**Product**
A battery-driven tracked inspection robot for railway tunnels under construction.

**Who needs it and why**
- Tunnelling contractors, who now send people ahead to check gas, look at the lining and keep contact with crews.
- The robot patrols about 2 km a day, and workers can call for help from it.

**What it carries**
- Zoom and thermal cameras with an all-round view, lenses at least 1.3 m up. One may get 0.3 kg of extras at its lens.
- Two methane detectors (80 x 135 x 70 mm, two screws 96 mm apart), one sampling at 1.4 m or higher.
- Rescue telephone (150 x 270 x 48 mm, four screws at 100 x 290 mm), alarm button, network radio and worker-locating station.
- A 200 N toolbox on top of the body.

**Size and mass**
- At most 1.0 m wide, 1.3 m long, and 1.7 m high while travelling.
- At most 320 kg.

**Driving**
- 0.6 m/s or more; turns on the spot.
- 25 % slopes, 60 mm steps, 100 mm ground clearance.
- 48 V; 4 hours at 500 W average.

**Environment and safety**
- Mud, stones, dripping water: IP54.
- Ventilated headings only, not classed as explosive.
- Emergency stops at the front and one side, to ISO 13850.
- A dead robot must be towable and liftable by the site crane.

**Service**
- Two people change the battery by hand on site.

**Volume and maker**
- 40 a year.
- A small sheet-metal and machine shop. It has no budget for dies or moulds, and two fitters assemble each robot.

# The design

**What the tunnel asks of the machine**

1. **Load cases, at the 320 kg limit (3,140 N).**
   - 25 % slope: 3,140 x 0.243 + 8 % rolling drag = about 1,000 N, or 500 N a track.
   - Turning on the spot on concrete (friction 0.8, 750 mm of track on the ground, 650 mm between tracks): 0.8 x 3,140 x 0.75 / 4 / 0.65 = 725 N a track, and 850 N with drag. This sets the drives.
   - Dropping off a step at 2 g on one pair of wheels: 3,140 N a wheel. The arms' webs still have to be worked out for it.

**Getting two drives between two tracks**

2. **Right-angle gear motors.** In-line motors back to back lose. With brake and encoder each is 193 mm long, so two leave 86 mm of the hull's 472 mm for both gearboxes. A worm reducer (63 mm centres, 40:1) turns each motor lengthwise.
   - Torque: 1 kW at 3,000 rpm gives 3.2 N m; x 40 x 0.72 = about 90 N m rated, with 150 peak.
   - Need: the ten-tooth sprocket moves 600 mm a turn, so 850 N takes 850 x 0.6 / 2π = 81 N m.
   - Speed: 75 rpm x 0.6 m = 0.75 m/s.
   - A spring-applied brake holds it on slopes.

3. **The sprocket has its own bearings.** It stands 85 mm outside the hull wall. On the reducer's shaft it would load the gearbox, so a keyed 42CrMo4 shaft runs in two 6206 bearings in a flanged aluminium housing. I estimate 3.7 kN on the sprocket at peak torque astern. The outer bearing then takes 3.7 x 75.5 / 34.5 = 8.1 kN, against 11.2 kN static. The 4 mm hull side sees an estimated 291 MPa, so it is S355; S235 would yield. Its fatigue life isn't worked out yet.

**Keeping the tracks on the ground and on the wheels**

4. **Sprung arms, not fixed wheels.** A fixed wheel on a 15 mm stone can take half the robot, 1,570 N. Here each of the eight wheels has a swing arm and a coil spring. A middle spring at 552 N, 55 mm above the pivot, carries 304 N at a wheel 100 mm out. A 15 mm stone raises that to about 510 N. The end springs are stiffer (161 against 46 N/mm), because the track's pull lifts those arms too. Polyurethane stops end the travel.

5. **A floating idler.** Its spring pushes with 16 mm x 94 N/mm = 1,500 N and moves 15 mm either way, to take up slack and let stones through. Nuts run it back 35 mm to change a track.

**A low, sealed body without moulds**

6. **Welded sheet hull, 3 mm steel deck, 1.5 mm steel upper body.** A moulded shell would need a mould for each shape, which 40 a year can't carry. Laser-cut sheet with bent or rolled corners needs none. Main joints use 2.5 mm foam, squeezed to 1.6 mm by washers set in its holes, so screw torque can't crush it.

7. **The battery lies low and leaves upward.** 48 V x 60 Ah = 2,880 Wh, against 500 W x 4 h = 2,000 Wh. The 30 kg pack has two handles and comes out through a lid ahead of the tower. The lid is 3 mm aluminium; 200 N in its middle bends it about 4 mm, and the toolbox strap's pull at most 4 more.

8. **Cooling air enters under hoods.** Downward-opening cowls cover the filter mats, so drips run off before they reach them.

**Seeing and sniffing high up**

9. **A sheet tower puts the lenses at 1,448 mm.** Its sides carry telephone, alarm button and one detector. An inner frame of 25 mm square tube holds up the roof beneath it.

10. **An endlessly turning camera head.** A cable loop would have to unwind; an 18-way slip ring doesn't. Each axis has a small stepper and a 36:1 worm: 0.12 x 36 x 0.31 = 1.3 N m, rated at 1.2. The extra 0.3 kg, with its centre taken 30 mm ahead of the window and so 100 mm from the tilt axis, needs 0.3 N m. At 31 % efficiency the worm holds without a brake.

11. **The high detector rides on a lifting column.** On a fixed post sampling at 1.4 m, its case would stand at lens height, 0.32 m from the pan axis, and hide about 17° of the view. The bought column lifts 380 mm. Raised, the inlets are at about 1.55 m; lowered, the detector is below the lenses.

**Stopping and recovering it**

12. **Stop circuit.** A stop button, the key, a plugged-in charger or the watchdog opens a safety relay. It drops the main contactor, the controller's torque, the brakes' supply, the column and the head's motors. Gas sensing, radio and telephone stay on. A separate reset button re-arms it.

13. **Recovery.** With its skirt off and six screws out, each sprocket runs free on its hub. The hull sides have four tow eyes. Freed sprockets have no brake, so on a slope a rigid tow bar, to be sized, must hold the robot first. Four M12 sockets take eyebolts rated at 340 kg each on plumb slings from a spreader, so two on a diagonal can carry the robot.

**Cables**
- Heavy battery leads lie in screwed clamps, clear of the battery's way out.
- Cables inside the tower run down adhesive saddles.
- Camera leads make a loose turn round the hollow tilt shaft, which winds and unwinds as it tilts.

**Making**
- Sheet and plate: laser-cut, and bent or rolled where needed (the front stop button's cup is spun over a turned former); the welded steel is then painted.
- Holes that must line up across a weldment are drilled in jigs, or reamed in line, after welding.
- Wheels, hubs, shafts and bosses: turned from bar.
- Camera housings: milled from solid, since a few dozen a year don't repay a casting pattern.
- Bought: tracks, motors, reducers, battery, column, instruments and electronics, except two circuit boards of our own.

**Assembly**
1. Weld and coat hull, frames, deck, body and tower.
2. Lower in the gear motors; push in the shaft cartridges; fit hubs and sprockets.
3. Build each track frame on the bench, hang it on two pilots and bolt it on; lay and tension the track.
4. Fit power tray and battery.
5. Fit the body, equipment plate and inner frame; connect up, and test drives and stops.
6. Lower on the roof, with tower, camera head and column already mounted, and plug in their cables.
7. Add the column's detector, lid, toolbox strap, hatches, skirts, filters and hoods.

**Check against the brief**
- Width 876 of 1,000 mm over the skirt screws, length 1,160 of 1,300 mm: met.
- Travelling height: met, 1,530 of 1,700 mm with a camera at its worst angle. Raised, the column's cable reaches about 1,750 mm, so the controls must keep the column at least 50 mm down on the move.
- Mass: estimated at 250 kg. A piece-by-piece sum comes nearer 285 kg. Both are inside 320; to be weighed.
- Speed 0.75 m/s against 0.6: met; 2 km take 45 minutes. Turning on the spot: not shown. The 81 of 90 N m takes the load as even along the track. On the wheels alone, 0.25 m from the middle on average, it is 0.8 x 3,140 x 0.25 / 0.65 = 966 N, with drag 1,090 N or 104 N m. That is inside the 150 peak, but the data sheets must show how long motor and controller can hold it.
- 25 % slope: met on torque, 48 of 90 N m. Turning on it needs about 115 N m, or 137 on the wheels alone, which is peak rating only.
- Clearance: met, 120 mm under the hull against 100. The wheels' axles have thin lock nuts and end 1 mm inside the tracks' edges. The idlers' longer axle would stand 7 mm past them there, only 77 mm off the ground. 60 mm step: to be tested; I expect about 75 mm.
- 4 hours at 500 W: met on capacity; the average draw is to be measured.
- Lens height 1,448 mm, gas inlet 1.55 m with the column raised, 0.3 kg at the lens, 200 N on the lid: met by calculation. But when the camera homes, looking straight down, its window is only 118 - 70 = 48 mm above the tower's top: a longer extra would strike it, and needs a taller neck. A strap across the lid, under two of its screws, holds the toolbox. A 25 % slope pulls at the box with 200 x 0.243 = 49 N, and on wet paint (friction 0.2 assumed) its weight alone holds only 0.2 x 194 = 39 N. Pulled to 100 N, the strap presses it down with 100 N more even where it slopes at only 30°: 0.2 x 294 = 59 N. A hard stop asks for up to 0.8 x 194 = 155 N and can still shift the box, so the strap goes through its handle; to be tried.
- All-round view: met with the column lowered. Raised, its 30 mm tube hides about 6°, seen from the pan axis. Will the buyer accept that gap during high gas sampling?
- Instruments: all have places with their own screw patterns or panel holes.
- IP54: to be spray-tested. Nothing in it is explosion-proof, so it may enter only ventilated headings. ISO 13850: the circuit is designed to it, and is to be validated. The front button's cup is painted yellow, because the standard asks for a yellow background and a red cup would miss it. At 507 mm it stands below the 0.6 m that the standard recommends, and must move up to the nose.
- Battery change, lifting and towing on the level: provided for; to be tried. Towing on a slope: missed without the tow bar, whose section and hitch have to be worked out for 1,000 N up a 25 % slope and for the robot's push on the way down.
- 40 a year without dies or moulds: met. Assembly by two fitters: to be tried on the first robot.

**Weak spots I accept, except the first and the last**
- The bow has no contact strip, and its sonar sees nothing lower than 160 mm above the floor at 1 m. Reversing and pivoting are held to 0.15 m/s, and a stalled track trips the controller. It could run someone down: the bow needs a safety laser scanner that stops the drives, and the stern a contact strip that opens the safety relay, both sized to stopping distances still to be measured. A strip at the bow would have to give about 130 mm (0.75 m/s down a 25 % slope, 0.1 s delay assumed, friction 0.8), and both ends share 140 mm of free length.
- The arms have no dampers.
- Towing needs a tool, because the brakes have no hand release.
- The pan base and spindle are drilled together and must stay a pair.
- Ratings of bought parts still need checking against their data sheets.

**Next**

The scanner, stern strip and tow bar aren't in the model below yet. All three steps hold up its release.
1. Design and test the scanner, stern strip and tow bar, and move the front button up.
2. Work out the arms' webs and the hull sides' fatigue life, test the toolbox strap, and check the bought parts' ratings.
3. Ask the buyer about the view.

design.py (build123d, millimetres) builds the pieces and their assembly, and ends with product, the parts list, where each made piece names the folder of its shop programs. Its other words: bodies: what moves as one, the first standing still; joins: how the copies of a body hold; joints: a tree, each at 0 in the pose drawn; stops: copies that meet at the end of a range; couples: gears, screws, belts and cables; rolls: how it runs on the floor; springs: their two ends; cables: drawn only; order: each copy with the way it comes from, and how far; show: about six seconds of the product at work; along: threaded on before the wire is fixed; carries: the load of its use; yearly: how many are made in a year; spec: the ratings, loads, sizes and flows of such a product; drives: what moves each axis; tools: tool points with their payload; tolerances: datums, sizes and fits that matter, by piece. Part 1 of 6:

FILE: design.py
"""Tracked tunnel inspection robot. The bow faces -y; the robot's left is +x."""

import functools
from math import asin, atan, atan2, cos, degrees, hypot, pi, radians, sin, sqrt, tan

from build123d import *


SIDES = (1, -1)  # left, right
SKIN, PANEL, SHEET, PLATE = 1.5, 2, 3, 5  # sheet thicknesses
GASKET, SEATED, STOP_HOLE = 2.5, 1.6, 11.5  # closed-cell foam, free and squeezed down to the ISO 7089 M6 washers that its holes grip
RING_SEAL, RING_SEATED = 1, 0.8  # rubber rings under panel heads and glands
O_RING, O_RING_SEATED = 2.5, 2  # cord, and the depth of its rebate
COVER_SEAL, COVER_SEATED = 1.5, 1  # thin foam under small covers and fittings
CLEAR = {3: 3.4, 4: 4.5, 5: 5.5, 6: 6.6, 8: 9, 10: 11}  # clearance holes, ISO 273
CLINCH = {4: (5.4, 7.9, 2), 5: (6.4, 8.7, 2), 6: (8.7, 11, 4)}  # clinch nuts: shank, body, height
PITCH = {3: 0.5, 4: 0.7, 5: 0.8, 6: 1, 8: 1.25, 10: 1.5, 12: 1.75, 16: 2}
TAB, TAB_PLAY = 24, 0.2  # tab-and-slot joints of the welded frames

# Deck, aprons and skirts
DECK_W, DECK_L, DECK_Z, RIM = 870, 1160, 380, 40
APRON_TOP, APRON_BOTTOM, SKIRT_TOP, SKIRT_BOTTOM = 814, 486, 1090, 756
HEM_Z = 166  # lower edge
HEM, LAP = 18, 30  # its return, and the lap behind the rim
BUMPER, BUMPER_LIP = 24, 18  # an apron's hem is a channel, which passes a knock on to the hull's sides
SKIRT_SCREWS = [(330 * k - 495, DECK_Z - 25) for k in range(4)]  # the skirts come off for work on the tracks
SKIRT_VENTS, SKIRT_VENT_Y, SKIRT_VENT_Z, SKIRT_VENT_PITCH = 6, 300, 228, 28
SKIRT_VENT, SKIRT_VENT_LEAN = (82, 7), 45  # each patch of slots leans with its end of the skirt
BAY_W, BAY_FRONT, BAY_REAR = 410, -440, 455  # opening over the hull

# Hull
HULL_X, HULL_WALL, HULL_Z = 240, 4, 120
BELLY, HULL_RIM = 2.5, 6  # thicknesses
HULL_TOP = DECK_Z - SHEET - SEATED
HULL_FRONT, HULL_REAR = -494, 544
HULL_END = DECK_L / 2 - SHEET - BUMPER - 1  # 1 behind the aprons' channels
BOW_Z, KEEL_FRONT, KEEL_REAR, STERN_Z = 258, -342, 482, 168
WELD_LAND = 4
# Recovery: with their six screws out, the sprockets run free on their hubs and the robot is towed or lashed by these eyes
TOW_EYES, TOW_EYE_D, TOW_EAR = [(-410, HULL_Z + 18), (HULL_REAR + 10, HULL_Z + 18)], 16, 36
# It is hoisted on plumb slings from a spreader, by four DIN 580 M12 eyebolts (54 across), which stand 46 or more from the tier's wall
HOIST_X, HOIST_Y, HOIST_D, HOIST_EAR, HOIST_ROOT = 262, 550, 20, 36, 70
WELD_PLAY = 2  # each way, in the slots and free holes where two weldments meet
DRAIN_AT, DRAIN_D, DRAIN_PITCH, DRAIN_SPIGOT, DRAIN_FLANGE = (0, 440), 16, 1.5, 24, 32  # DIN 906 plug in the floor, between the reducers
FLOOR_Z = HULL_Z + WELD_LAND + BELLY
RIM_FRONT, RIM_REAR = -455, 505
DECK_SCREW_X = 220
DECK_SCREWS = [(s * DECK_SCREW_X, -290 + 170 * k) for s in SIDES for k in range(5)] + [(s * 80, -472) for s in SIDES] + [(s * 120, 524) for s in SIDES]
TUBE, TUBE_WALL = 25, 2
CROSS_TUBES, CROSS_TUBE_Z = (-420, 0), 340
BOSS_H, BOSS_SPIGOT = 18, 10
TRAY_Z = FLOOR_Z + BOSS_H
BATTERY, BATTERY_Y = (340, 280, 220), -180
HANDLE, HANDLE_X = (140, 52, 12), 125  # span, height and bar of the pack's two handles
BATTERY_PLUG, BATTERY_PLUG_Y, BATTERY_SOCKET = (110, 22, 40), BATTERY_Y + 125, 12
STRAP_W, STRAP_X, STRAP_YS = 30, 190, (BATTERY_Y - 92, BATTERY_Y + 92)
STRAP_SCREWS = [(s * STRAP_X, y) for s in SIDES for y in STRAP_YS]
STRAP_PAD, STRAP_GAP = 6, 4
POWER_TRAY, POWER_TRAY_Y = (214, 190), 125
POWER_TRAY_SCREWS = [(s * 95, POWER_TRAY_Y + k * 82) for s in SIDES for k in (-1, 1)]

# Tiers
LOWER_X, LOWER_FRONT, LOWER_REAR, LOWER_Z, BOW_R, REAR_R = 372, -560, 500, 650, 300, 40
UPPER_X, UPPER_REAR, ROOF_Z = 345, 478, 822
NOSE_X, NOSE_Y, NOSE_R, SHOULDER_Y, SHOULDER_R = 135, -520, 60, -225, 100
SEAM = 60  # the walls' butt seams lie this far from the rear face
RING_W = 28
WALL_FOOT_Z, WALL_TOP_Z = DECK_Z + 0.5, ROOF_Z - SHEET - 0.5
ROOF_RING_Z = ROOF_Z - SHEET - SEATED - SHEET
TIER_SCREWS = [(s * x, y) for s in SIDES for x, y in [(95, -543), (273, -461), *((356, -255 + 225 * k) for k in range(4)), (280, 484)]]
ROOF_SEAM, ROOF_BAR = 10, 44  # the roof ahead of this seam is a lid, and the battery lifts out through it
LID_SCREWS = [(s * x, y) for s in SIDES for x, y in [(95, -504), (222, -370), (329, -190), *((x, ROOF_SEAM - ROOF_BAR / 4) for x in (110, 329))]]
ROOF_SCREWS = [(s * x, y) for s in SIDES for x, y in [*((x, ROOF_SEAM + ROOF_BAR / 4) for x in (110, 329)), (329, 190), (329, 365), (240, 462)]]
TOOLBOX_STRAP_W, TOOLBOX_SCREWS = 25, LID_SCREWS[2::5]  # one of the lid's screws on each side also holds the toolbox's strap
SADDLE_Z, SADDLE_YS, TOWER_SADDLE_ZS = 690, (-150, -50), (1220, 1000)  # cable saddles on the walls
STOP_Z, CUP_D, CUP_DEPTH, CUP_FLANGE, CUP_STUDS = 507, 100, 42, 140, 122
SONAR_Z, LAMP_Z, LAMP, LAMP_STUDS = 733, 775, (115, 30, 6), 90
BUTTON_YS, BUTTON_Z, BUTTON_HOLE = (307, 364), 720, 22.3  # stop and reset; IEC 60947-5-1 panel hole
POD_FRONT, POD_REAR = -205, 420
HOOD_BAR = (16, 4)  # each hood hangs on two bars, which hold its foot off the wall for a drain
POD_PROFILE = [(0, 617), (58, 565), (58, 500), (HOOD_BAR[1], 394)]  # out from the wall, height
POD_SLOTS, POD_SLOT_Y, POD_SLOT_PITCH, POD_SLOT_W, POD_SLOT_UP, POD_SLOT_DOWN = 10, -110, 53, 15, 16, 62
POD_TIE = 3  # a tie across each slot steadies the strips between the two bends
GRILLE_Y, GRILLE_RINGS, GRILLE_PITCH = 330, 3, 8
HOOD_BAR_YS, HOOD_SCREW_ZS = [POD_SLOT_Y + k * POD_SLOT_PITCH for k in (0, 6)], (470, 550)  # its screws are reached through the slots
HOOD_SCREWS = [(y, z) for y in HOOD_BAR_YS for z in HOOD_SCREW_ZS]
FAN, FAN_HOLES, FAN_Y, FAN_Z = 120, 105, GRILLE_Y, 530
FILTER_SCREWS = [(0, s * 68) for s in SIDES]  # the mats lie outside the wall, under the hoods
COWL_W, COWL_FOOT, COWL_CHEEK = 132, 18, 12
COWL_PROFILE = [(80, SKIN), (47, 38), (-54, 38), (-89, 20)]  # over the vent's middle, out from the wall; its lip ends below the hood's slots
COWL_SCREWS = [(s * (COWL_W / 2 + 10), 0) for s in SIDES]
HATCH, HATCH_Z, HATCH_LAP, TOWER_HATCH_Z = (300, 170), 520, 22, 1110  # in the stern and in the tower's back
HATCH_SCREWS = [(x * (HATCH[0] + HATCH_LAP) / 2, z * (HATCH[1] + HATCH_LAP) / 2) for x in (-1, 0, 1) for z in (-1, 1)]
INLET_X, ISOLATOR_D, ISOLATOR_SCREWS = 222, 56, 60  # isolator and charging socket beside the hatch
KEY_Z, STERN_SONAR_X, STERN_SONAR_Z = 600, 290, 460  # the key switch over the isolator, and a sonar near each corner of the stern
BEACON_Y, BEACON_PCD = -460, 60

# Tower
TOWER_Y, TOWER_Z, TOWER_FOOT, TOWER_TOP, TOWER_R = 270, 1330, (390, 380), (310, 280), 10
TOWER_FOOT_Z = ROOF_Z + SEATED
TOWER_H = TOWER_Z - SHEET - TOWER_FOOT_Z
SIDE_LEAN = atan((TOWER_FOOT[0] - TOWER_TOP[0]) / 2 / TOWER_H)
REAR_LEAN = atan((TOWER_FOOT[1] - TOWER_TOP[1]) / 2 / TOWER_H)
TOWER_RETURN, TOWER_RING = 45, 42
TOWER_SCREWS = [(s * x, TOWER_Y + y) for s in SIDES for x, y in [(57, -165), (170, -160), (170, 0), (170, 160), (57, 165)]]
PHONE, PHONE_AT, PHONE_SCREWS = (150, 270, 48), (236, 1066), (100, 290)
ALARM_AT = (250, 1266)
SPARE_SCREWS = [(203 + 35 * k, z) for z in (1057, 1312) for k in range(3)]  # they close the threads for further instruments on the left side
ANTENNA_AT = (-115, 100)  # the locating station's, on the tower's top
DETECTOR, DETECTOR_AT, DETECTOR_SCREWS, DETECTOR_GAP = (80, 135, 70), (210, 1210), 96, 25
CONDUIT_AT = (222, 306)

# Mast
MAST_AT, MAST_TOP, MAST_D, MAST_STROKE = (250, 365), 1730, 30, 380
MAST_CASE, MAST_CASE_Z, MAST_SCREWS = 46, (520, 1050), 62
MAST_FLANGE, SPIGOT_X, SPIGOT_D, SPIGOT_L, SPIGOT_HOLE = 84, 225, 16, 30, 24  # the column hangs under the roof, and a spigot steadies its foot
MAST_BRACKET_W, MAST_DETECTOR_Z, MAST_CLAMP_Z = 50, 1655, 1620
MAST_CLAMP, MAST_CLAMP_STUDS, MAST_CLAMP_GAP = (76, 20), 58, 1  # a pipe saddle, whose feet stand off the bracket so that its nuts draw it on the tube
MAST_GLAND, MAST_CAP = (12, MAST_TOP - 22), 34  # the tube's top is closed, and the detector's lead leaves astern through a gland
RADIO, RADIO_Z, RADIO_SCREWS, RADIO_GLAND = (105, 160, 42), 945, 180, (299, 420)
RADIO_BAY, RADIO_PLUG, RADIO_THREAD = (42, 60), (25, 45), (20, 1.5, 8)  # the port's bay in the case's corner; the sealed RJ45 plug and its thread

# Inner frame and equipment plate
RACK_X, RACK_YS, RACK_RAIL_Z, RACK_FOOT_X, RACK_PAD_X, RACK_PAD = 262, (55, 430), 500, 292, 232, 8
RACK_TOP = ROOF_Z - SHEET - RACK_PAD
MOUNT_H, MOUNTS = 20, [(s * DECK_SCREW_X, 80 + 115 * k) for s in SIDES for k in range(3)]
SHELF_W, SHELF_FRONT, SHELF_REAR, SHELF_HOLE, SHELF_HOLE_AT = 480, -10, 400, (60, 110), (15, 90)
SHELF_Z = DECK_Z + MOUNT_H + SHEET
# Cased units: length, width, height; place; number of sockets; the side on which these lie (0: both)
SHELF_UNITS = {
    "Computer": ((180, 120, 60), (-100, 330), 4, 1),
    "Locating station": ((150, 100, 40), (-110, 205), 3, 1),
    "Converter 24 V": ((150, 68, 38), (-115, 108), 4, 1),
    "Converter 12 V": ((150, 68, 38), (-115, 30), 4, 1),
    "Ethernet switch": ((120, 132, 30), (125, 328), 7, -1),
    "Inertial unit": ((36, 40, 20), (8, 205), 1, 1),
}
TRAY_UNITS = {"Motor controller": ((130, 170, 55), (0, POWER_TRAY_Y), 5, 0)}
SWITCHGEAR_X = 268  # fuses and contactors stand on the deck beside the battery, under the lid
DECK_UNITS = {
    "Main fuse": ((50, 60, 35), (-SWITCHGEAR_X, -256), 2, 1),
    "Supply fuse": ((50, 36, 25), (-SWITCHGEAR_X, -203), 2, 1),
    "Contactor": ((50, 60, 70), (-SWITCHGEAR_X, -150), 2, 0),
    "Pre-charge fuse": ((50, 52, 25), (-SWITCHGEAR_X, -89), 3, 1),
    "Pre-charge relay": ((50, 52, 30), (-SWITCHGEAR_X, -32), 3, -1),
    "Charge fuse": ((50, 36, 25), (SWITCHGEAR_X, -195), 2, -1),
    "Charge relay": ((50, 60, 45), (SWITCHGEAR_X, -80), 3, -1),
}
CASED_UNITS = SHELF_UNITS | TRAY_UNITS | DECK_UNITS
CLAMP, CLAMP_LANE, CLAMP_X, CLAMP_YS, TUBE_CLAMP_X = (38, 16, 18), 10, 321, (20, 135, 250), -160  # screwed clamps for the heavy leads
HEAD_WAY = 8  # the screw's head passes through the cross tube's far wall, and so can't crush it
POWER_CLAMPS, CHARGE_CLAMPS = [(-CLAMP_X, y) for y in CLAMP_YS], [(CLAMP_X, y) for y in CLAMP_YS[1:]]
POWER_LEAD_D, CHARGE_LEAD_D, MOTOR_LEAD_D = 8, 12, 14
EAR, SOCKET_H, SOCKET_PITCH = 12, 8, 18
CONTROL_BOARD, CONTROL_BOARD_AT, SPACER_H = (120, 100), (125, 200), 9
CONTROL_BOARD_HOLES = [(x * 55, y * 45) for x in (-1, 1) for y in (-1, 1)]
BOARD_PLUGS = {name: (14 * (k % 7 - 3), 41 if k > 6 else -41) for k, name in enumerate(
    ("supply", "watchdog", "beacon", "lamp", "sonar", "CAN", "key", "computer", "tower gas", "mast gas", "mast", "alarm", "fan", "mast height"))}
BOARD_PLUGS |= {name: (50, 16 * k - 16) for k, name in enumerate(("status", "right sonar", "left sonar"))}
BOARD_T = 1.6
RAIL_AT, RAIL_L, RAIL_SCREWS, RAIL_PITCH = (135, 40), 160, 146, 14

# Tracks and running gear
TRACK_X, TRACK_W, TRACK_PITCH, TRACK_LINKS = 325, 150, 60, 41
BELT, LUG, CORD = 16, 14, 8  # band, tread, and the depth of the steel cords under the inner face
GUIDE_GAP, GUIDE_W, GUIDE_H = 18, 13, 22
WHEEL_D, WHEEL_W, WAIST_D, WAIST_W = 110, 96, 40, 52
WHEEL_HOLES, WHEEL_HOLE_D, WHEEL_HOLE_PCD = 8, 20, 80
WHEEL_Z = BELT + LUG + WHEEL_D / 2
# The upper run's lugs pass under the deck's rim: with the idler run back, the roller's pin drawn and an end wheel dropped from its slots, the track comes off sideways
TOP_RUN = DECK_Z - RIM - 2 - LUG - BELT
SPROCKET_TEETH, SPROCKET_Y, SPROCKET_R, SPROCKET_TIP, DISC_T = 10, 450, 87.5, 101.5, 12
IDLER_Y, IDLER_R = -435, 78
HUB_D, HUB_FLANGE, HUB_PCD = 60, 104, 84
ROLLER_D = 80
SPROCKET_Z, IDLER_Z, ROLLER_Z = TOP_RUN - SPROCKET_R, TOP_RUN - IDLER_R, TOP_RUN - ROLLER_D / 2

# Swing arms, track frames and tensioners behind the skirts
BOGIES, PIVOT_OFFSET, PIVOT_Z, ARM_L = (-250, 250), 25, 110, 100
ARM_DROP = PIVOT_Z - WHEEL_Z
ARM_IN, ARM_BOSS_R, ARM_WEB = 51, 17, 8
DROOP, BUMP = 7, 10  # degrees from where the robot's weight and the track's tension set an arm: 12 down and 18 up at the wheel
LEVER_Z, LEVER_H = 55, 50
FRAME_IN = 58
FRAME_OUT = FRAME_IN + PLATE
PIN_D, BUSH_D, BUSH_BORE, ARM_TUBE_D = 16, 20, 16.05, 28
PIN_GROOVE = -2 * FRAME_OUT - 0.8  # from under the head, with room for the welded frame's scatter
PIN_HEAD_D, PIN_HEAD, PIN_FLAT, GREASE_HOLE = 26, 4, 10, 32  # a keeper lies against the head's flat; the grease comes out so far under the head
AXLE_SLOT, SLIDE_D = 16.4, 26
COIL, HEAVY_COIL, COIL_FITTED = 46, 50, 64
COIL_WIRE, COIL_TURNS, COIL_FREE = 6, 4.5, 76  # middle arms: 46 N/mm, 550 N as they stand
END_WIRE, END_TURNS, END_FREE = 8, 3.5, 75  # end arms, which the track's pull lifts too: 161 N/mm, 1770 N
THICK = 10  # the plates that carry the springs and the track's tension
WEB_Y = THICK / 2 + COIL_FITTED - PIVOT_OFFSET
BUFFER_D, BUFFER_L, BUFFER_THREAD, POST_D, POST_L = 30, 15, 8, 22, 38  # the arm's post meets the buffer at full bump
PAD_D, PAD_L, PAD_DROP = 20, 12, 30  # its heels meet these pads at full droop; they stand outside the guide teeth's way
HEEL = PIVOT_OFFSET * cos(radians(DROOP)) - PAD_DROP * sin(radians(DROOP)) - PAD_D / 2
# The idler floats on its spring (94 N/mm, 1500 N, for 1000 N in the track), so the slack run stays taut under the rated pull astern.
# It follows slack forward, and its recoil frees 22 mm of track, which lets a 20 mm stone through; its seats meet only at 2900 N
FOLLOW, RECOIL, BACK_OFF = 15, 15, 35  # the last by spanner
RECOIL_WIRE, RECOIL_TURNS, RECOIL_FITTED, RECOIL_FREE, RECOIL_SEAT = 8, 6, 90, 106, 4
FORK_Y, FORK_H, BULKHEAD_Y, ROD_L = -348, 44, -170, 240
NUT_H, LOCK_NUT_H = 14.8, 8  # M16
CROSS_H = 56
TIES = (60, 245)
# A frame hangs on two pilots, one in a hole and one in a slot; its bolts' holes are drilled from these after welding, in hull and frame alike
FRAME_PILOTS, PILOT_D, PILOT_PLAY = [(295, 175), (-335, 175)], 16, 0.4
FRAME_PAIR_YS, FRAME_PAIR_ZS = (-205, 100), (165, 255)  # the front pair of bolts stands between the front arms' pivots and the tensioner's bulkhead
FRAME_BOSSES = [(-348, 255), *((y, z) for y in FRAME_PAIR_YS for z in FRAME_PAIR_ZS), (295, 215)]
FRAME_WINDOWS = [(3, 200, 76, 84), (175, 210, 90, 64)]  # middle, width, height
SPANNER_WINDOWS = [(y, IDLER_Z, 62, 76) for y in (-289, -122)]  # opposite the tensioner's nuts: a 24 mm spanner swings 45 degrees
AXLE_END, IDLER_AXLE_END = 74, 82  # the wheels' axles end 1 inside the track's edges
B6204, B6206, B6804, B6802, B626 = (20, 47, 14), (30, 62, 16), (20, 32, 7), (15, 24, 5), (6, 19, 6)  # ISO 15 ball bearings
WHEEL_SHOULDER = WHEEL_W / 2 - 2 - B6204[2]
H7, K7, N7 = -0.015, 0.008, 0.02  # housing seats are so much under their bearings

# Track drives, measured outward from the hull wall
REDUCER_MID, REDUCER_W, REDUCER_CENTRES, REDUCER_PCD, REDUCER_PILOT = -54.5, 101, 63, 95, 80  # NMRV 063
REDUCER_INPUT, REDUCER_RATIO = 95, 40
DRIVE_FACE = 1.5
HOUSING_FLANGE, HOUSING_L, HOUSING_SHOULDER = 12, 62, 52
HOUSING_D, HOUSING_O_RING, SHAFT_SEAL = 120, 113, (35, 52, 7)
SNOUT_D, SNOUT_STEP, COLLAR_D, COLLAR_L, LABYRINTH = 66, 56, 74, 6.5, 0.6  # the hub's collar runs round the housing's snout, and the gap is packed with grease
FLOAT = 1  # the reducer locates the shaft, and the bearings' outer rings slide so far either way
HEAD_POCKET = (13.3, 8.5)  # width and depth: the heads of the reducer's own two screws clock the housing
HUB_AT, HUB_L = 64, 40
SPROCKET_AT = TRACK_X - HULL_X - DISC_T / 2
SHAFT_INNER_END = -108
SHAFT_KEYS = [(-60, 80, 25), (HUB_AT + 19, 32, 30)]  # middle, length, shaft diameter; DIN 6885 8 x 7
MOTOR, MOTOR_L, MOTOR_PCD, BRAKE_L, ENCODER_L = 80, 125, 90, 42, 26

# Camera head, measured from the middle of the tower's top; it looks astern
BASE_D, BASE_H, BASE_PCD, NECK_D, NECK_Z = 104, 20, 80, 100, 22
HEAD_W, HEAD_L, HEAD_Z, HEAD_H, HEAD_WALL, HEAD_FLOOR = 96, 120, 48, 126, 6, 7
TILT_Z, TILT_DRAWN = 118, 25
POD_GAP, POD_L, POD_H, POD_W, POD_R = 5.5, 140, 92, 55, 8
POD_X = HEAD_W / 2 + POD_GAP
LENS_Z, WINDOW_D = 29, 40
BREATHER_AT, BREATHER_D, BREATHER_L = (32, 14), 5, 6  # a vent beside each lens keeps the window from fogging; the zoom pod's is white

# Inside the camera head
PAN_BEARING_ZS = (28, 43)
NECK_SCREWS = 56
WEB_REAR, WEB_FRONT = -24, -20  # the wall that carries both steppers
MODULE, WORM_TEETH, WORM_PD = 1, 36, 12
LEAD_ANGLE = asin(MODULE / WORM_PD)
WORM_LEAD = pi * MODULE / cos(LEAD_ANGLE)
WORM_WHEEL_PD = MODULE * WORM_TEETH / cos(LEAD_ANGLE)
WORM_CENTRES, BACKLASH = 24.07, 0.06
WORM_HUB, WORM_NECK, WORM_L = 7, 12, 27
WORM_BORE, WORM_JOURNAL, WORM_END = 20, 38, 49  # its far end runs in a 626 bearing, which takes all the thrust
BRACKET_L, BRACKET_HEAD, BRACKET_LEG, BRACKET_NOSE, BRACKET_R, BRACKET_BORE = WORM_JOURNAL + 1 + B626[2], 8, 9, 12.5, 8, 16
RETAINER_SCREWS = [(0, s * 13.5) for s in SIDES]
TILT_STOP, DOG_X, STOP_SPREAD = 92, 35, 13  # a dog on the tilt shaft meets a screw in the web, so many degrees above and below level
TILT_STOPS = [(DOG_X, TILT_Z + s * STOP_SPREAD) for s in SIDES]
GEAR_L, GEAR_FACE, GEAR_HUB_D, GEAR_SCREW = 27, 8, 27, 12
PAN_GEAR_Z = PAN_BEARING_ZS[1] + B6804[2]
PAN_WORM_Z = PAN_GEAR_Z + GEAR_L - GEAR_FACE / 2
TILT_WORM_X = -24
TILT_GEAR_X = TILT_WORM_X + GEAR_L - GEAR_FACE / 2
WORMS = [(WORM_CENTRES, PAN_WORM_Z), (TILT_WORM_X, TILT_Z + WORM_CENTRES)]
HOME_SENSORS = [(0, PAN_GEAR_Z + GEAR_SCREW), (TILT_GEAR_X - GEAR_SCREW, TILT_Z)]
STEPPER, STEPPER_L, STEPPER_HOLES, STEPPER_PILOT, MESH_TRAVEL = 35, 36, 26, 22, 2.4  # NEMA 14
HEAD_WIRE_HOLES = [(-20, 82), (18, 142)]
HEAD_BOARD, HEAD_BOARD_Z, HEAD_SPACERS, HEAD_SPACER_L = (76, 96), 111, [(-32, 69), (32, 153), (26, 96)], 60
HEAD_PLUGS = {"slip ring": (0, 97), "pan": HEAD_WIRE_HOLES[0], "tilt": HEAD_WIRE_HOLES[1], "cameras": (15, 112)}
HEAD_COVER_SCREWS = [(x * 36, HEAD_Z + HEAD_H / 2 + z * (HEAD_H / 2 - 3)) for x in (-1, 1) for z in (-1, 1)]
SPINDLE_Z, SPINDLE_FLANGE, SPINDLE_TOP = 7, 6, 85
POD_SCREWS = [(x * 63, y * 39) for x in (-1, 1) for y in (-1, 1)]
POD_FLOOR, WINDOW_T, CAMERA_SCREWS = 8, 3, [(34, 27), (34, -27)]
TILT_KEY_X, TILT_END = POD_X + POD_FLOOR / 2, POD_X + POD_FLOOR + 7
COVER, COVER_LIP = COVER_SEATED + PANEL, 1.2  # each cover's lip lands on metal, and so sets its gasket's squeeze
BASE_O_RING, DOWEL_AT, DOWEL_DEPTH, SEAL_LAND, END_PLAY = 96, (0, 15), 4, 23.5, 0.1


def round_pattern(pcd, count, start=0):
    return [(pcd / 2 * cos(radians(start + 360 * k / count)), pcd / 2 * sin(radians(start + 360 * k / count))) for k in range(count)]


def grid(w, h):
    return [(x * w / 2, y * h / 2) for x in (-1, 1) for y in (-1, 1)]


def about(centre, points):
    return [(centre[0] + x, centre[1] + y) for x, y in points]


def folded(points, radius, thickness, side=Side.LEFT):
    """Section of a sheet: one face runs through the points, and the metal lies on that side of it."""
    with BuildSketch() as section:
        with BuildLine():
            FilletPolyline(*points, radius=radius)
            offset(amount=thickness, side=side)
        make_face()
    return section.sketch


def holes(places, d):
    """Round holes in a sketch, for subtracting."""
    with BuildSketch() as pattern:
        with Locations(*places):
            Circle(d / 2)
    return pattern.sketch


def half_section(points):
    """Radii and heights of a turned piece, ready to revolve about Z."""
    with BuildSketch(Plane.XZ) as section:
        with BuildLine():
            Polyline(*points, close=True)
        make_face()
    return section.sketch


# ---------------------------------------------------------------- Hull


def keel_line(grow=0):
    """Outside of the belly from bow to stern, as y and z."""
    top, land = HULL_TOP - HULL_RIM, WELD_LAND - grow
    return [(HULL_FRONT + land, top), (HULL_FRONT + land, BOW_Z + land / 2), (KEEL_FRONT + land / 2, HULL_Z + land),
            (KEEL_REAR - land / 2, HULL_Z + land), (HULL_REAR - land, STERN_Z + land / 2), (HULL_REAR - land, top)]


def make_hull_belly():
    with BuildPart() as belly:
        extrude(Plane.YZ * folded(keel_line(), 2 * BELLY, BELLY), amount=HULL_X - HULL_WALL, both=True)
        with BuildSketch(Plane.XY.offset(FLOOR_Z)):
            add(holes(STRAP_SCREWS + POWER_TRAY_SCREWS, BOSS_SPIGOT + TAB_PLAY))
            add(holes([DRAIN_AT], DRAIN_SPIGOT + TAB_PLAY))
        extrude(amount=-BELLY, mode=Mode.SUBTRACT)
    return belly.part


def make_hull_side():
    """It runs on past the belly to back both aprons, and has a tow eye well behind the bow's and one under the stern's."""
    top, ear, bow = HULL_TOP - HULL_RIM, TOW_EYES[1][0] + TOW_EAR / 2, TOW_EYES[0][0] - TOW_EAR / 2
    with BuildPart() as side:
        with BuildSketch():
            Polygon((-HOIST_Y, top), (-HULL_END, HEM_Z + BUMPER), (-HULL_END, HULL_Z + TOW_EAR), (bow - 45, HULL_Z + TOW_EAR), (bow, HULL_Z), (ear, HULL_Z),
                    (ear, HULL_Z + TOW_EAR), (HULL_END, HULL_Z + TOW_EAR), (HULL_END, HEM_Z + BUMPER), (HOIST_Y, top), align=None)
            fillet(vertices().filter_by_position(Axis.Y, 0, HEM_Z), 8)
            add(holes([(HULL_FRONT, HEM_Z + 36)], 56), mode=Mode.SUBTRACT)  # mud falls out
            add(holes([(SPROCKET_Y, SPROCKET_Z)], REDUCER_PILOT + 0.4), mode=Mode.SUBTRACT)
            add(holes([(SPROCKET_Y + y, SPROCKET_Z + z) for z, y in REDUCER_HOLES + REDUCER_SCREWS], CLEAR[8]), mode=Mode.SUBTRACT)
            add(holes(FRAME_BOSSES, CLEAR[10]), mode=Mode.SUBTRACT)
            add(holes(FRAME_PILOTS, BOSS_SPIGOT + TAB_PLAY), mode=Mode.SUBTRACT)
            add(holes(TOW_EYES, TOW_EYE_D), mode=Mode.SUBTRACT)
        extrude(amount=HULL_WALL)
    return side.part


def make_frame_pilot():
    """Its spigot finds a hole in the hull's side, z = 0, which the weld closes; its tip ends inside the frame's plate."""
    r, spigot, tip = PILOT_D / 2, BOSS_SPIGOT / 2, TRACK_X - FRAME_IN - HULL_X - 0.5
    with BuildPart() as pilot:
        revolve(half_section([(0, -3), (spigot - 0.5, -3), (spigot, -2.5), (spigot, 0), (r, 0), (r, tip - 1), (r - 1, tip), (0, tip)]), Axis.Z)
    return pilot.part


def make_drain_boss():
    """Its flange is welded under the belly, z = 0, and its spigot ends flush with the floor."""
    r, spigot, flange = DRAIN_D / 2, DRAIN_SPIGOT / 2, DRAIN_FLANGE / 2
    with BuildPart() as boss:
        revolve(half_section([(r, -WELD_LAND), (flange, -WELD_LAND), (flange, 0), (spigot, 0), (spigot, BELLY - 0.5), (spigot - 0.5, BELLY), (r, BELLY)]), Axis.Z)
    return boss.part


HOISTS = grid(2 * HOIST_X, 2 * HOIST_Y)


def rim_opening():
    with BuildSketch() as opening:
        with Locations((0, (RIM_FRONT + RIM_REAR) / 2)):
            RectangleRounded(BAY_W, RIM_REAR - RIM_FRONT, 10)
    return opening.sketch


def hull_rim_outline():
    with BuildSketch() as outline:
        with Locations((0, (HULL_FRONT + HULL_REAR) / 2)):
            RectangleRounded(2 * HULL_X, HULL_REAR - HULL_FRONT, 3)
    return outline.sketch - rim_opening()


def make_hull_rim():
    """A horn runs on along each end of the hull's sides, and spreads into an ear for a hoist socket, outside the way of the aprons' channels."""
    inner, outer, tip, root = HOIST_X - HOIST_EAR / 2, HOIST_X + HOIST_EAR / 2, HOIST_Y + HOIST_EAR / 2, HOIST_Y - HOIST_ROOT
    with BuildSketch() as horn:
        Polygon((HULL_X - HOIST_ROOT, root), (HULL_X, root), (outer, tip - HOIST_EAR), (outer, tip), (inner, tip), (inner, HOIST_Y), (HULL_X - 15, HOIST_Y), align=None)
        fillet(vertices().filter_by_position(Axis.X, inner - 1, inner + 1), 4)
        fillet(vertices().group_by(Axis.X)[-1], 12)
        mirror(about=Plane.XZ)
    with BuildPart() as rim:
        with BuildSketch():
            add(horn.sketch)
            mirror(about=Plane.YZ)
            add(hull_rim_outline())
            add(rim_opening(), mode=Mode.SUBTRACT)
            add(holes(DECK_SCREWS + MOUNTS, 6), mode=Mode.SUBTRACT)
            add(holes(HOISTS, HOIST_D + TAB_PLAY), mode=Mode.SUBTRACT)
        extrude(amount=HULL_RIM)
    return rim.part


def make_hoist_socket():
    """Its shoulder, z = 0, pulls up under the hull's rim; its neck ends flush with the deck, which one socket locates in a hole and one in a slot."""
    r, top = HOIST_D / 2, HULL_RIM + SEATED + SHEET
    with BuildPart() as socket:
        revolve(half_section([(6, -10), (r + 2, -10), (r + 2, 0), (r, 0), (r, top - 1), (r - 1, top), (6, top)]), Axis.Z)
    return socket.part


def make_deck_gasket():
    with BuildPart() as gasket:
        extrude(hull_rim_outline() - holes(DECK_SCREWS + MOUNTS, STOP_HOLE), amount=GASKET)
    return gasket.part


def square_tube(length):
    with BuildPart() as tube:
        with BuildSketch():
            RectangleRounded(TUBE, TUBE, 3)
            RectangleRounded(TUBE - 2 * TUBE_WALL, TUBE - 2 * TUBE_WALL, 3 - TUBE_WALL, mode=Mode.SUBTRACT)
        extrude(amount=length / 2, both=True)
        with Locations(Rot(90, 0, 0) * Pos(0, 0, TUBE / 2)):
            Hole(2, depth=2 * TUBE_WALL)  # vents the tube while it is welded
    return tube.part


def make_cross_tube():
    with BuildPart() as tube:
        add(square_tube(2 * (HULL_X - HULL_WALL)))
        extrude(Plane.YZ * holes([(0, TUBE_CLAMP_X)], CLEAR[4]), amount=-TUBE, mode=Mode.SUBTRACT)
        extrude(Plane.YZ * holes([(0, TUBE_CLAMP_X)], HEAD_WAY), amount=TUBE, mode=Mode.SUBTRACT)
    return tube.part


def make_tray_boss():
    """Its spigot finds a hole in the belly, which the weld closes."""
    r = BOSS_SPIGOT / 2
    with BuildPart() as boss:
        revolve(half_section([(0, -2), (r - 0.5, -2), (r, -1.5), (r, 0), (10, 0), (10, BOSS_H - 0.5), (9.5, BOSS_H), (0, BOSS_H)]), Axis.Z)
        add(Pos(0, 0, BOSS_H) * tapped_hole(6, 11), mode=Mode.SUBTRACT)
    return boss.part


def make_battery_tray():
    half = BATTERY[1] / 2 + 1 + SHEET
    with BuildPart() as tray:
        extrude(Plane.YZ * folded([(-half, 26), (-half, 0), (half, 0), (half, 26)], 2 * SHEET + 1, SHEET), amount=BAY_W / 2 - 2, both=True)
        extrude(holes([(s * STRAP_X, y - BATTERY_Y) for s in SIDES for y in STRAP_YS], CLEAR[6]), amount=SHEET, mode=Mode.SUBTRACT)
    return tray.part


def make_battery_strap():
    x, top, toe = BATTERY[0] / 2 + 1, BATTERY[2] + STRAP_GAP, BAY_W / 2 - 2
    with BuildPart() as strap:
        section = folded([(-toe, 0), (-x, 0), (-x, top), (x, top), (x, 0), (toe, 0)], [2 * PANEL, PANEL, PANEL, 2 * PANEL], PANEL)
        extrude(Plane.XZ * section, amount=STRAP_W / 2, both=True)
        extrude(holes([(s * STRAP_X, 0) for s in SIDES], CLEAR[6]), amount=PANEL, mode=Mode.SUBTRACT)
    return strap.part


def make_strap_pad():
    with BuildPart() as pad:
        with BuildSketch():
            RectangleRounded(BATTERY[0] - 30, STRAP_W, 3)
        extrude(amount=STRAP_PAD)
    return pad.part


def unit_screws(size):
    """Where a cased unit's ears are screwed down: four screws, or two if it is small."""
    length, width, _ = size
    return grid(length + EAR, width - 20) if width > 60 else [(x * (length + EAR) / 2, 0) for x in (-1, 1)]


TRAY_NUTS, SHELF_NUTS, DECK_STUDS = [[p for size, place, *_ in units.values() for p in about(place, unit_screws(size))] for units in (TRAY_UNITS, SHELF_UNITS, DECK_UNITS)]
RAIL_NUTS = about(RAIL_AT, [(x * RAIL_SCREWS / 2, 0) for x in (-1, 1)])


def make_power_tray():
    with BuildPart() as tray:
        with BuildSketch():
            with Locations((0, POWER_TRAY_Y)):
                RectangleRounded(*POWER_TRAY, 8)
            add(holes(POWER_TRAY_SCREWS, CLEAR[6]), mode=Mode.SUBTRACT)
            add(holes(TRAY_NUTS, CLINCH[4][0]), mode=Mode.SUBTRACT)
        extrude(amount=SHEET)
    return tray.part


# ---------------------------------------------------------------- Deck

RACK_FEET = [(s * RACK_FOOT_X, y) for s in SIDES for y in RACK_YS]
RACK_PADS = [(s * RACK_PAD_X, y) for s in SIDES for y in RACK_YS]


def make_deck():
    """A plate with its four edges folded down; z = 0 is its top."""
    x, y, bend, (pilot, slotted, *free) = DECK_W / 2, DECK_L / 2, 2 * SHEET, HOISTS
    with BuildPart() as deck:
        extrude(Plane.XZ * folded([(x, -RIM), (x, 0), (-x, 0), (-x, -RIM)], bend, SHEET), amount=y - bend, both=True)
        extrude(Plane.YZ * folded([(y, -RIM), (y, 0), (-y, 0), (-y, -RIM)], bend, SHEET), amount=x - bend, both=True)
        with BuildSketch(Plane.XY.offset(-RIM)):  # ears close the corners
            with Locations(*grid(DECK_W - SHEET, DECK_L - bend)):
                Rectangle(SHEET, bend)
            with Locations(*grid(DECK_W - 2 * bend + 2.6, DECK_L - SHEET)):
                Rectangle(2.6, SHEET)
        extrude(amount=RIM - bend - SHEET)
        with BuildSketch():
            with Locations((0, (BAY_FRONT + BAY_REAR) / 2)):
                RectangleRounded(BAY_W, BAY_REAR - BAY_FRONT, 20)
            add(holes(DECK_SCREWS + MOUNTS + TIER_SCREWS, CLEAR[6]))
            add(holes(RACK_FEET, CLINCH[6][0]))
            add(holes([pilot], HOIST_D + 0.6) + holes(free, HOIST_D + 2 * WELD_PLAY))
            with Locations(slotted):
                SlotCenterToCenter(2 * WELD_PLAY, HOIST_D + 0.6, rotation=90)
            add(holes(DECK_STUDS + POWER_CLAMPS + CHARGE_CLAMPS, 4))
        extrude(amount=-SHEET, mode=Mode.SUBTRACT)
        extrude(Plane.YZ * holes(about((0, -DECK_Z), SKIRT_SCREWS), CLEAR[5]), amount=x, both=True, mode=Mode.SUBTRACT)
    return deck.part


def hanging_panel(top, bottom, hem):
    """A trapezium that hangs behind the deck's rim, its lower edge turned in. Its outside is y = 0."""
    shoulder, toe = DECK_Z - RIM, HEM_Z + 4 * SKIN
    with BuildPart() as panel:
        extrude(Plane.YZ * folded([(0, toe), (0, HEM_Z), *hem], 2 * SKIN, SKIN), amount=bottom / 2, both=True)
        with BuildSketch(Plane.XZ):
            Polygon((-bottom / 2, toe), (bottom / 2, toe), (top / 2, shoulder), (top / 2, shoulder + LAP), (-top / 2, shoulder + LAP), (-top / 2, shoulder), align=None)
        extrude(amount=-SKIN)
    return panel.part


BUMPER_HEM = [(BUMPER, HEM_Z), (BUMPER, HEM_Z + BUMPER_LIP)]


def make_apron():
    return hanging_panel(APRON_TOP, APRON_BOTTOM, BUMPER_HEM)


def make_stern_apron():
    """It ends inside the tracks, so that what their lugs carry up is thrown clear"""
    with BuildPart() as apron:
        extrude(Plane.YZ * folded([(0, DECK_Z - RIM + LAP), (0, HEM_Z), *BUMPER_HEM], 2 * SKIN, SKIN), amount=HULL_X, both=True)
    return apron.part


def make_skirt():
    with BuildPart() as skirt:
        add(hanging_panel(SKIRT_TOP, SKIRT_BOTTOM, [(HEM, HEM_Z)]))
        with BuildSketch(Plane.XZ):
            for s in SIDES:
                with Locations((s * SKIRT_VENT_Y, SKIRT_VENT_Z)):
                    with GridLocations(SKIRT_VENT_PITCH, 0, SKIRT_VENTS, 1):
                        SlotOverall(*SKIRT_VENT, rotation=s * SKIRT_VENT_LEAN)
            add(holes(SKIRT_SCREWS, CLINCH[5][0]))
        extrude(amount=-SKIN, mode=Mode.SUBTRACT)
    return skirt.part


# ---------------------------------------------------------------- Tiers


@functools.cache
def lower_plan(inset=0):
    with BuildSketch() as plan:
        with Locations((0, (LOWER_FRONT + LOWER_REAR) / 2)):
            Rectangle(2 * (LOWER_X - inset), LOWER_REAR - LOWER_FRONT - 2 * inset)
        fillet(vertices().group_by(Axis.Y)[-1], REAR_R - inset)
        fillet(vertices().group_by(Axis.Y)[0], BOW_R - inset)
    return plan.sketch


@functools.cache
def upper_plan(inset=0):
    half = [(NOSE_X, NOSE_Y), (UPPER_X, SHOULDER_Y), (UPPER_X, UPPER_REAR)]
    with BuildSketch() as plan:
        Polygon(*half, *[(-x, y) for x, y in reversed(half)], align=None)
        for (_, y), radius in zip(half, (NOSE_R, SHOULDER_R, REAR_R)):
            fillet([v for v in vertices() if abs(v.Y - y) < 0.01], radius)
        if inset:
            offset(amount=-inset)
    return plan.sketch


def wall(plan, rear, z0, z1, keep):
    """A tier's wall ahead of its seams (Keep.TOP), or behind them."""
    with BuildPart() as band:
        extrude(Plane.XY.offset(z0) * (plan() - plan(SKIN)), amount=z1 - z0)
        split(bisect_by=Plane.XZ.offset(SEAM - rear), keep=keep)
    return band.part


def make_lower_bow_wall():
    with BuildPart() as bow:
        add(wall(lower_plan, LOWER_REAR, WALL_FOOT_Z, LOWER_Z - SKIN, Keep.TOP))
        with BuildSketch(Plane.XZ.offset(-LOWER_FRONT)):
            add(holes([(0, STOP_Z)], CUP_D))
            add(holes(about((0, STOP_Z), round_pattern(CUP_STUDS, 3, 90)), 4))
        extrude(amount=-SKIN, mode=Mode.SUBTRACT)
        with BuildSketch(Plane.YZ):  # air inlet and outlet, under the hoods
            add(holes([(FAN_Y, FAN_Z)], FAN - 6))
            with Locations((FAN_Y, FAN_Z)):
                Rectangle(FAN, 5, mode=Mode.SUBTRACT)
                Rectangle(5, FAN, mode=Mode.SUBTRACT)
            add(holes(about((FAN_Y, FAN_Z), FILTER_SCREWS + COWL_SCREWS), CLINCH[4][0]))
            add(holes(HOOD_SCREWS, CLINCH[5][0]))
        extrude(amount=LOWER_X, both=True, mode=Mode.SUBTRACT)
        extrude(Plane.YZ * holes(about((FAN_Y, FAN_Z), grid(FAN_HOLES, FAN_HOLES)), CLINCH[4][0]), amount=LOWER_X, mode=Mode.SUBTRACT)
    return bow.part


ISOLATOR_HOLES = about((-INLET_X, 0), grid(ISOLATOR_SCREWS, ISOLATOR_SCREWS))


def make_lower_rear_wall():
    with BuildPart() as rear:
        add(wall(lower_plan, LOWER_REAR, WALL_FOOT_Z, LOWER_Z - SKIN, Keep.BOTTOM))
        with BuildSketch(Plane.XZ.offset(-LOWER_REAR)):
            with Locations((0, HATCH_Z)):
                RectangleRounded(*HATCH, 10)
            add(holes(about((0, HATCH_Z), HATCH_SCREWS + ISOLATOR_HOLES), CLINCH[5][0]))
            add(holes([(-INLET_X, HATCH_Z)], ISOLATOR_D + 1))
            add(holes([(INLET_X, HATCH_Z), (-INLET_X, KEY_Z), *((s * STERN_SONAR_X, STERN_SONAR_Z) for s in SIDES)], BUTTON_HOLE))
        extrude(amount=SKIN, mode=Mode.SUBTRACT)
    return rear.part


def make_upper_nose_wall():
    with BuildPart() as nose:
        add(wall(upper_plan, UPPER_REAR, LOWER_Z, WALL_TOP_Z, Keep.TOP))
        with BuildSketch(Plane.XZ.offset(-NOSE_Y)):
            add(holes([(0, SONAR_Z)], BUTTON_HOLE))
            add(holes([(s * LAMP_STUDS / 2, LAMP_Z) for s in SIDES], CLEAR[4]))
            add(holes([(0, LAMP_Z)], 9))
        extrude(amount=-SKIN, mode=Mode.SUBTRACT)
        extrude(Plane.YZ * holes([(y, BUTTON_Z) for y in BUTTON_YS], BUTTON_HOLE), amount=UPPER_X, mode=Mode.SUBTRACT)
    return nose.part


def make_upper_rear_wall():
    return wall(upper_plan, UPPER_REAR, LOWER_Z, WALL_TOP_Z, Keep.BOTTOM)


def make_ledge():
    with BuildPart() as ledge:
        extrude(lower_plan() - upper_plan(12), amount=SKIN)
    return ledge.part


def ring(plan, inset, screws, d, thickness, bar=0):
    """A flat frame inside a tier's wall, with a bar so wide under the roof's seam."""
    with BuildPart() as frame:
        with BuildSketch():
            add(plan(inset) - plan(SKIN + RING_W))
            if bar:
                with Locations((0, ROOF_SEAM)):
                    Rectangle(2 * UPPER_X - RING_W, bar)
            add(holes(screws, d), mode=Mode.SUBTRACT)
        extrude(amount=thickness)
    return frame.part


def make_foot_ring():
    return ring(lower_plan, SKIN + 0.1, TIER_SCREWS, CLINCH[6][0], SHEET)


def make_tier_gasket():
    return ring(lower_plan, SKIN + 1, TIER_SCREWS, STOP_HOLE, GASKET)


def make_roof_ring():
    return ring(upper_plan, SKIN + 0.1, LID_SCREWS + ROOF_SCREWS, CLINCH[5][0], SHEET, ROOF_BAR)


def make_roof_gasket():
    return ring(upper_plan, SKIN + 1, LID_SCREWS + ROOF_SCREWS, STOP_HOLE, GASKET, ROOF_BAR)


def along(a, b, distance):
    """The point that lies that far from a toward b."""
    share = distance / hypot(b[0] - a[0], b[1] - a[1])
    return a[0] + (b[0] - a[0]) * share, a[1] + (b[1] - a[1]) * share

def pod_hood():
    """The left hood, with x = 0 on the tier's wall."""
    top, knee, shin, foot = POD_PROFILE
    reach = (knee[1] - shin[1] - POD_TIE) / 2
    slot = [folded([along(bend, end, length), bend, along(bend, other, reach)][::way], 2 * SKIN, SKIN)
            for bend, end, length, other, way in [(knee, top, POD_SLOT_UP, shin, 1), (shin, foot, POD_SLOT_DOWN, knee, -1)]]
    with BuildPart() as hood:
        extrude(Plane.XZ.offset(-POD_FRONT) * folded(POD_PROFILE, 2 * SKIN, SKIN), amount=POD_REAR - POD_FRONT, dir=(0, 1, 0))
        for k in range(POD_SLOTS):
            for half in slot:
                extrude(Plane.XZ.offset(-POD_SLOT_Y - k * POD_SLOT_PITCH) * half, amount=POD_SLOT_W / 2, both=True, mode=Mode.SUBTRACT)
        x, z = along(top, knee, 32)
        with BuildSketch(Plane((x, GRILLE_Y, z), x_dir=(0, 1, 0), z_dir=(top[1] - knee[1], 0, knee[0] - top[0]))):
            add(holes([(0, 0), *(p for k in range(1, GRILLE_RINGS + 1) for p in round_pattern(2 * k * GRILLE_PITCH, 6 * k))], 5.5))
        extrude(amount=2 * SKIN, both=True, mode=Mode.SUBTRACT)
    return hood.part


def make_left_hood():
    return pod_hood()


def make_right_hood():
    with BuildPart() as hood:
        add(mirror(pod_hood(), about=Plane.YZ, mode=Mode.PRIVATE))
    return hood.part


def make_hood_end():
    with BuildPart() as end:
        with BuildSketch():
            Polygon((0, POD_PROFILE[-1][1]), *reversed(POD_PROFILE), align=None)
            fillet(vertices().group_by(Axis.X)[-1], 2 * SKIN)
        extrude(amount=SKIN)
    return end.part


def make_hood_bar():
    """Its ends are welded inside the hood's upper slope and to its foot."""
    (width, thickness), (top, knee, _, foot) = HOOD_BAR, POD_PROFILE
    head = top[1] - thickness * (top[1] - knee[1]) / knee[0]
    with BuildPart() as bar:
        with BuildSketch():
            with Locations((0, foot[1])):
                Rectangle(width, head - foot[1], align=(Align.CENTER, Align.MIN))
            add(holes([(0, z) for z in HOOD_SCREW_ZS], CLEAR[5]), mode=Mode.SUBTRACT)
        extrude(amount=thickness)
    return bar.part


def make_vent_cowl():
    """It stands over a filter, z = 0 on the wall, and is open only at the bottom: what comes through the hood runs off it to the hood's drain."""
    (top, knee, shin, lip), half, bend = COWL_PROFILE, COWL_W / 2, 2 * SKIN
    out, start, end, toe = knee[1], shin[0] + bend, knee[0] - bend, half + COWL_FOOT
    hat = folded([(toe, SKIN), (half, SKIN), (half, out), (-half, out), (-half, SKIN), (-toe, SKIN)], [SKIN, bend, bend, SKIN], SKIN)
    low, high = bend + SKIN, out - bend - SKIN
    with BuildPart() as cowl:
        extrude(Plane.YZ * folded(COWL_PROFILE, bend, SKIN), amount=half - bend, both=True)
        extrude(Plane.XZ.offset(-start) * hat, amount=start - end)
        for s in SIDES:  # the cheeks run on beside roof and lip
            with BuildSketch(Plane.YZ.offset(s * half)):
                Polygon((shin[0] - COWL_CHEEK, low), (top[0] - bend, low), (knee[0] + bend, high), (shin[0] - bend, high), along(shin, lip, COWL_CHEEK + SKIN), align=None)
            extrude(amount=-s * SKIN)
        extrude(holes(COWL_SCREWS, CLEAR[4]), amount=SKIN, mode=Mode.SUBTRACT)
    return cowl.part


CUP_POINTS, CUP_RADII = [(BUTTON_HOLE / 2, -CUP_DEPTH), (CUP_D / 2 - 5, -CUP_DEPTH), (CUP_D / 2 - 3, 0), (CUP_FLANGE / 2, 0)], [5, 3 + SKIN]


def make_button_cup():
    """Spun from a disc; z = 0 is the face of its flange that lies on the wall."""
    with BuildPart() as cup:
        revolve(Plane.XZ * folded(CUP_POINTS, CUP_RADII, SKIN, Side.RIGHT), Axis.Z)
        extrude(holes(round_pattern(CUP_STUDS, 3, 90), CLEAR[4]), amount=-SKIN, mode=Mode.SUBTRACT)
    return cup.part


def hatch_outline(d):
    with BuildSketch() as outline:
        RectangleRounded(HATCH[0] + 2 * HATCH_LAP, HATCH[1] + 2 * HATCH_LAP, 14)
        add(holes(HATCH_SCREWS, d), mode=Mode.SUBTRACT)
    return outline.sketch


def make_hatch():
    with BuildPart() as hatch:
        extrude(hatch_outline(CLEAR[5]), amount=SHEET)
    return hatch.part


def make_hatch_gasket():
    with BuildPart() as gasket:
        with BuildSketch():
            add(hatch_outline(STOP_HOLE))
            RectangleRounded(*HATCH, 10, mode=Mode.SUBTRACT)
        extrude(amount=GASKET)
    return gasket.part


BEACON_SCREWS = about((0, BEACON_Y), round_pattern(BEACON_PCD, 3, 90))
MAST_FLANGE_SCREWS = about(MAST_AT, grid(MAST_SCREWS, MAST_SCREWS))


def make_lid():
    with BuildPart() as lid:
        with BuildSketch():
            add(upper_plan())
            split(bisect_by=Plane.XZ.offset(0.5 - ROOF_SEAM))
            for places, d in [(LID_SCREWS, CLEAR[5]), (BEACON_SCREWS, CLEAR[4]), ([(0, BEACON_Y)], 14)]:
                add(holes(places, d), mode=Mode.SUBTRACT)
        extrude(amount=SHEET)
    return lid.part


def make_roof():
    with BuildPart() as roof:
        with BuildSketch():
            add(upper_plan())
            split(bisect_by=Plane.XZ.offset(-0.5 - ROOF_SEAM), keep=Keep.BOTTOM)
            with Locations((0, TOWER_Y)):
                RectangleRounded(TOWER_FOOT[0] - 2 * TOWER_RING, TOWER_FOOT[1] - 2 * TOWER_RING, 20, mode=Mode.SUBTRACT)
            with Locations(MAST_AT):
                RectangleRounded(MAST_CASE + 1, MAST_CASE + 1, 8, mode=Mode.SUBTRACT)
            for places, d in [(ROOF_SCREWS + MAST_FLANGE_SCREWS, CLEAR[5]), (RACK_PADS + TOWER_SCREWS, CLEAR[6]), ([CONDUIT_AT, RADIO_GLAND], 16.3)]:
                add(holes(places, d), mode=Mode.SUBTRACT)
        extrude(amount=SHEET)
    return roof.part


# ---------------------------------------------------------------- Tower and mast


def tower_side(side, y, z):
    """The outside of a side of the tower at that place, y of the plane pointing up the wall."""
    x = TOWER_FOOT[0] / 2 - (z - TOWER_FOOT_Z) * tan(SIDE_LEAN)
    return Plane((side * x, y, z), x_dir=(0, side, 0), z_dir=(side * cos(SIDE_LEAN), 0, sin(SIDE_LEAN)))


def tower_end(way, z):
    """The outside of the tower's back (1) or front (-1) at that height, x of the plane pointing up the wall."""
    y = TOWER_FOOT[1] / 2 - (z - TOWER_FOOT_Z) * tan(REAR_LEAN)
    return Plane((0, TOWER_Y + way * y, z), x_dir=(0, -way * sin(REAR_LEAN), cos(REAR_LEAN)), z_dir=(0, way * cos(REAR_LEAN), sin(REAR_LEAN)))


HATCH_FACE = tower_end(1, TOWER_HATCH_Z)
PHONE_FACE, ALARM_FACE, DETECTOR_FACE = tower_side(-1, *PHONE_AT), tower_side(-1, *ALARM_AT), tower_side(1, *DETECTOR_AT)
DETECTOR_HOLES = [(s * DETECTOR_SCREWS / 2, 0) for s in SIDES]
SPARE_FACES = [tower_side(1, y, z) for y, z in SPARE_SCREWS]


def tower_body(inset):
    with BuildPart() as body:
        for view, width, lean, mode in [(Plane.XZ, TOWER_FOOT[0], SIDE_LEAN, Mode.ADD), (Plane.YZ, TOWER_FOOT[1], REAR_LEAN, Mode.INTERSECT)]:
            with BuildSketch(Plane((0, TOWER_Y, TOWER_FOOT_Z), view.x_dir, view.z_dir)):
                Trapezoid(width - 2 * inset / cos(lean), TOWER_H, 90 - degrees(lean), align=(Align.CENTER, Align.MIN))
            extrude(amount=max(TOWER_FOOT), both=True, mode=mode)
        fillet(body.edges().group_by(Axis.Z)[1], TOWER_R - inset)
    return body.part


def tower_wall(keep):
    seam = Plane((0, TOWER_Y + TOWER_FOOT[1] / 2 - TOWER_RETURN, TOWER_FOOT_Z), z_dir=(0, -cos(REAR_LEAN), -sin(REAR_LEAN)))
    with BuildPart() as shell:
        add(tower_body(0))
        add(tower_body(SKIN), mode=Mode.SUBTRACT)
        split(bisect_by=seam, keep=keep)
    return shell.part


def make_tower_front():
    with BuildPart() as front:
        add(tower_wall(Keep.TOP))
        for face, places, d in [(PHONE_FACE, grid(*PHONE_SCREWS), CLINCH[5][0]), (PHONE_FACE, [(0, 0)], 16), (ALARM_FACE, [(0, 0)], BUTTON_HOLE),
                                *((face, [(0, 0)], CLINCH[4][0]) for face in SPARE_FACES)]:
            extrude(face * holes(places, d), amount=2 * SKIN, both=True, mode=Mode.SUBTRACT)
    return front.part


def make_tower_back():
    with BuildPart() as back:
        add(tower_wall(Keep.BOTTOM))
        with BuildSketch(HATCH_FACE):
            RectangleRounded(*HATCH, 10)
            add(holes(HATCH_SCREWS, CLINCH[5][0]))
        extrude(amount=2 * SKIN, both=True, mode=Mode.SUBTRACT)
    return back.part
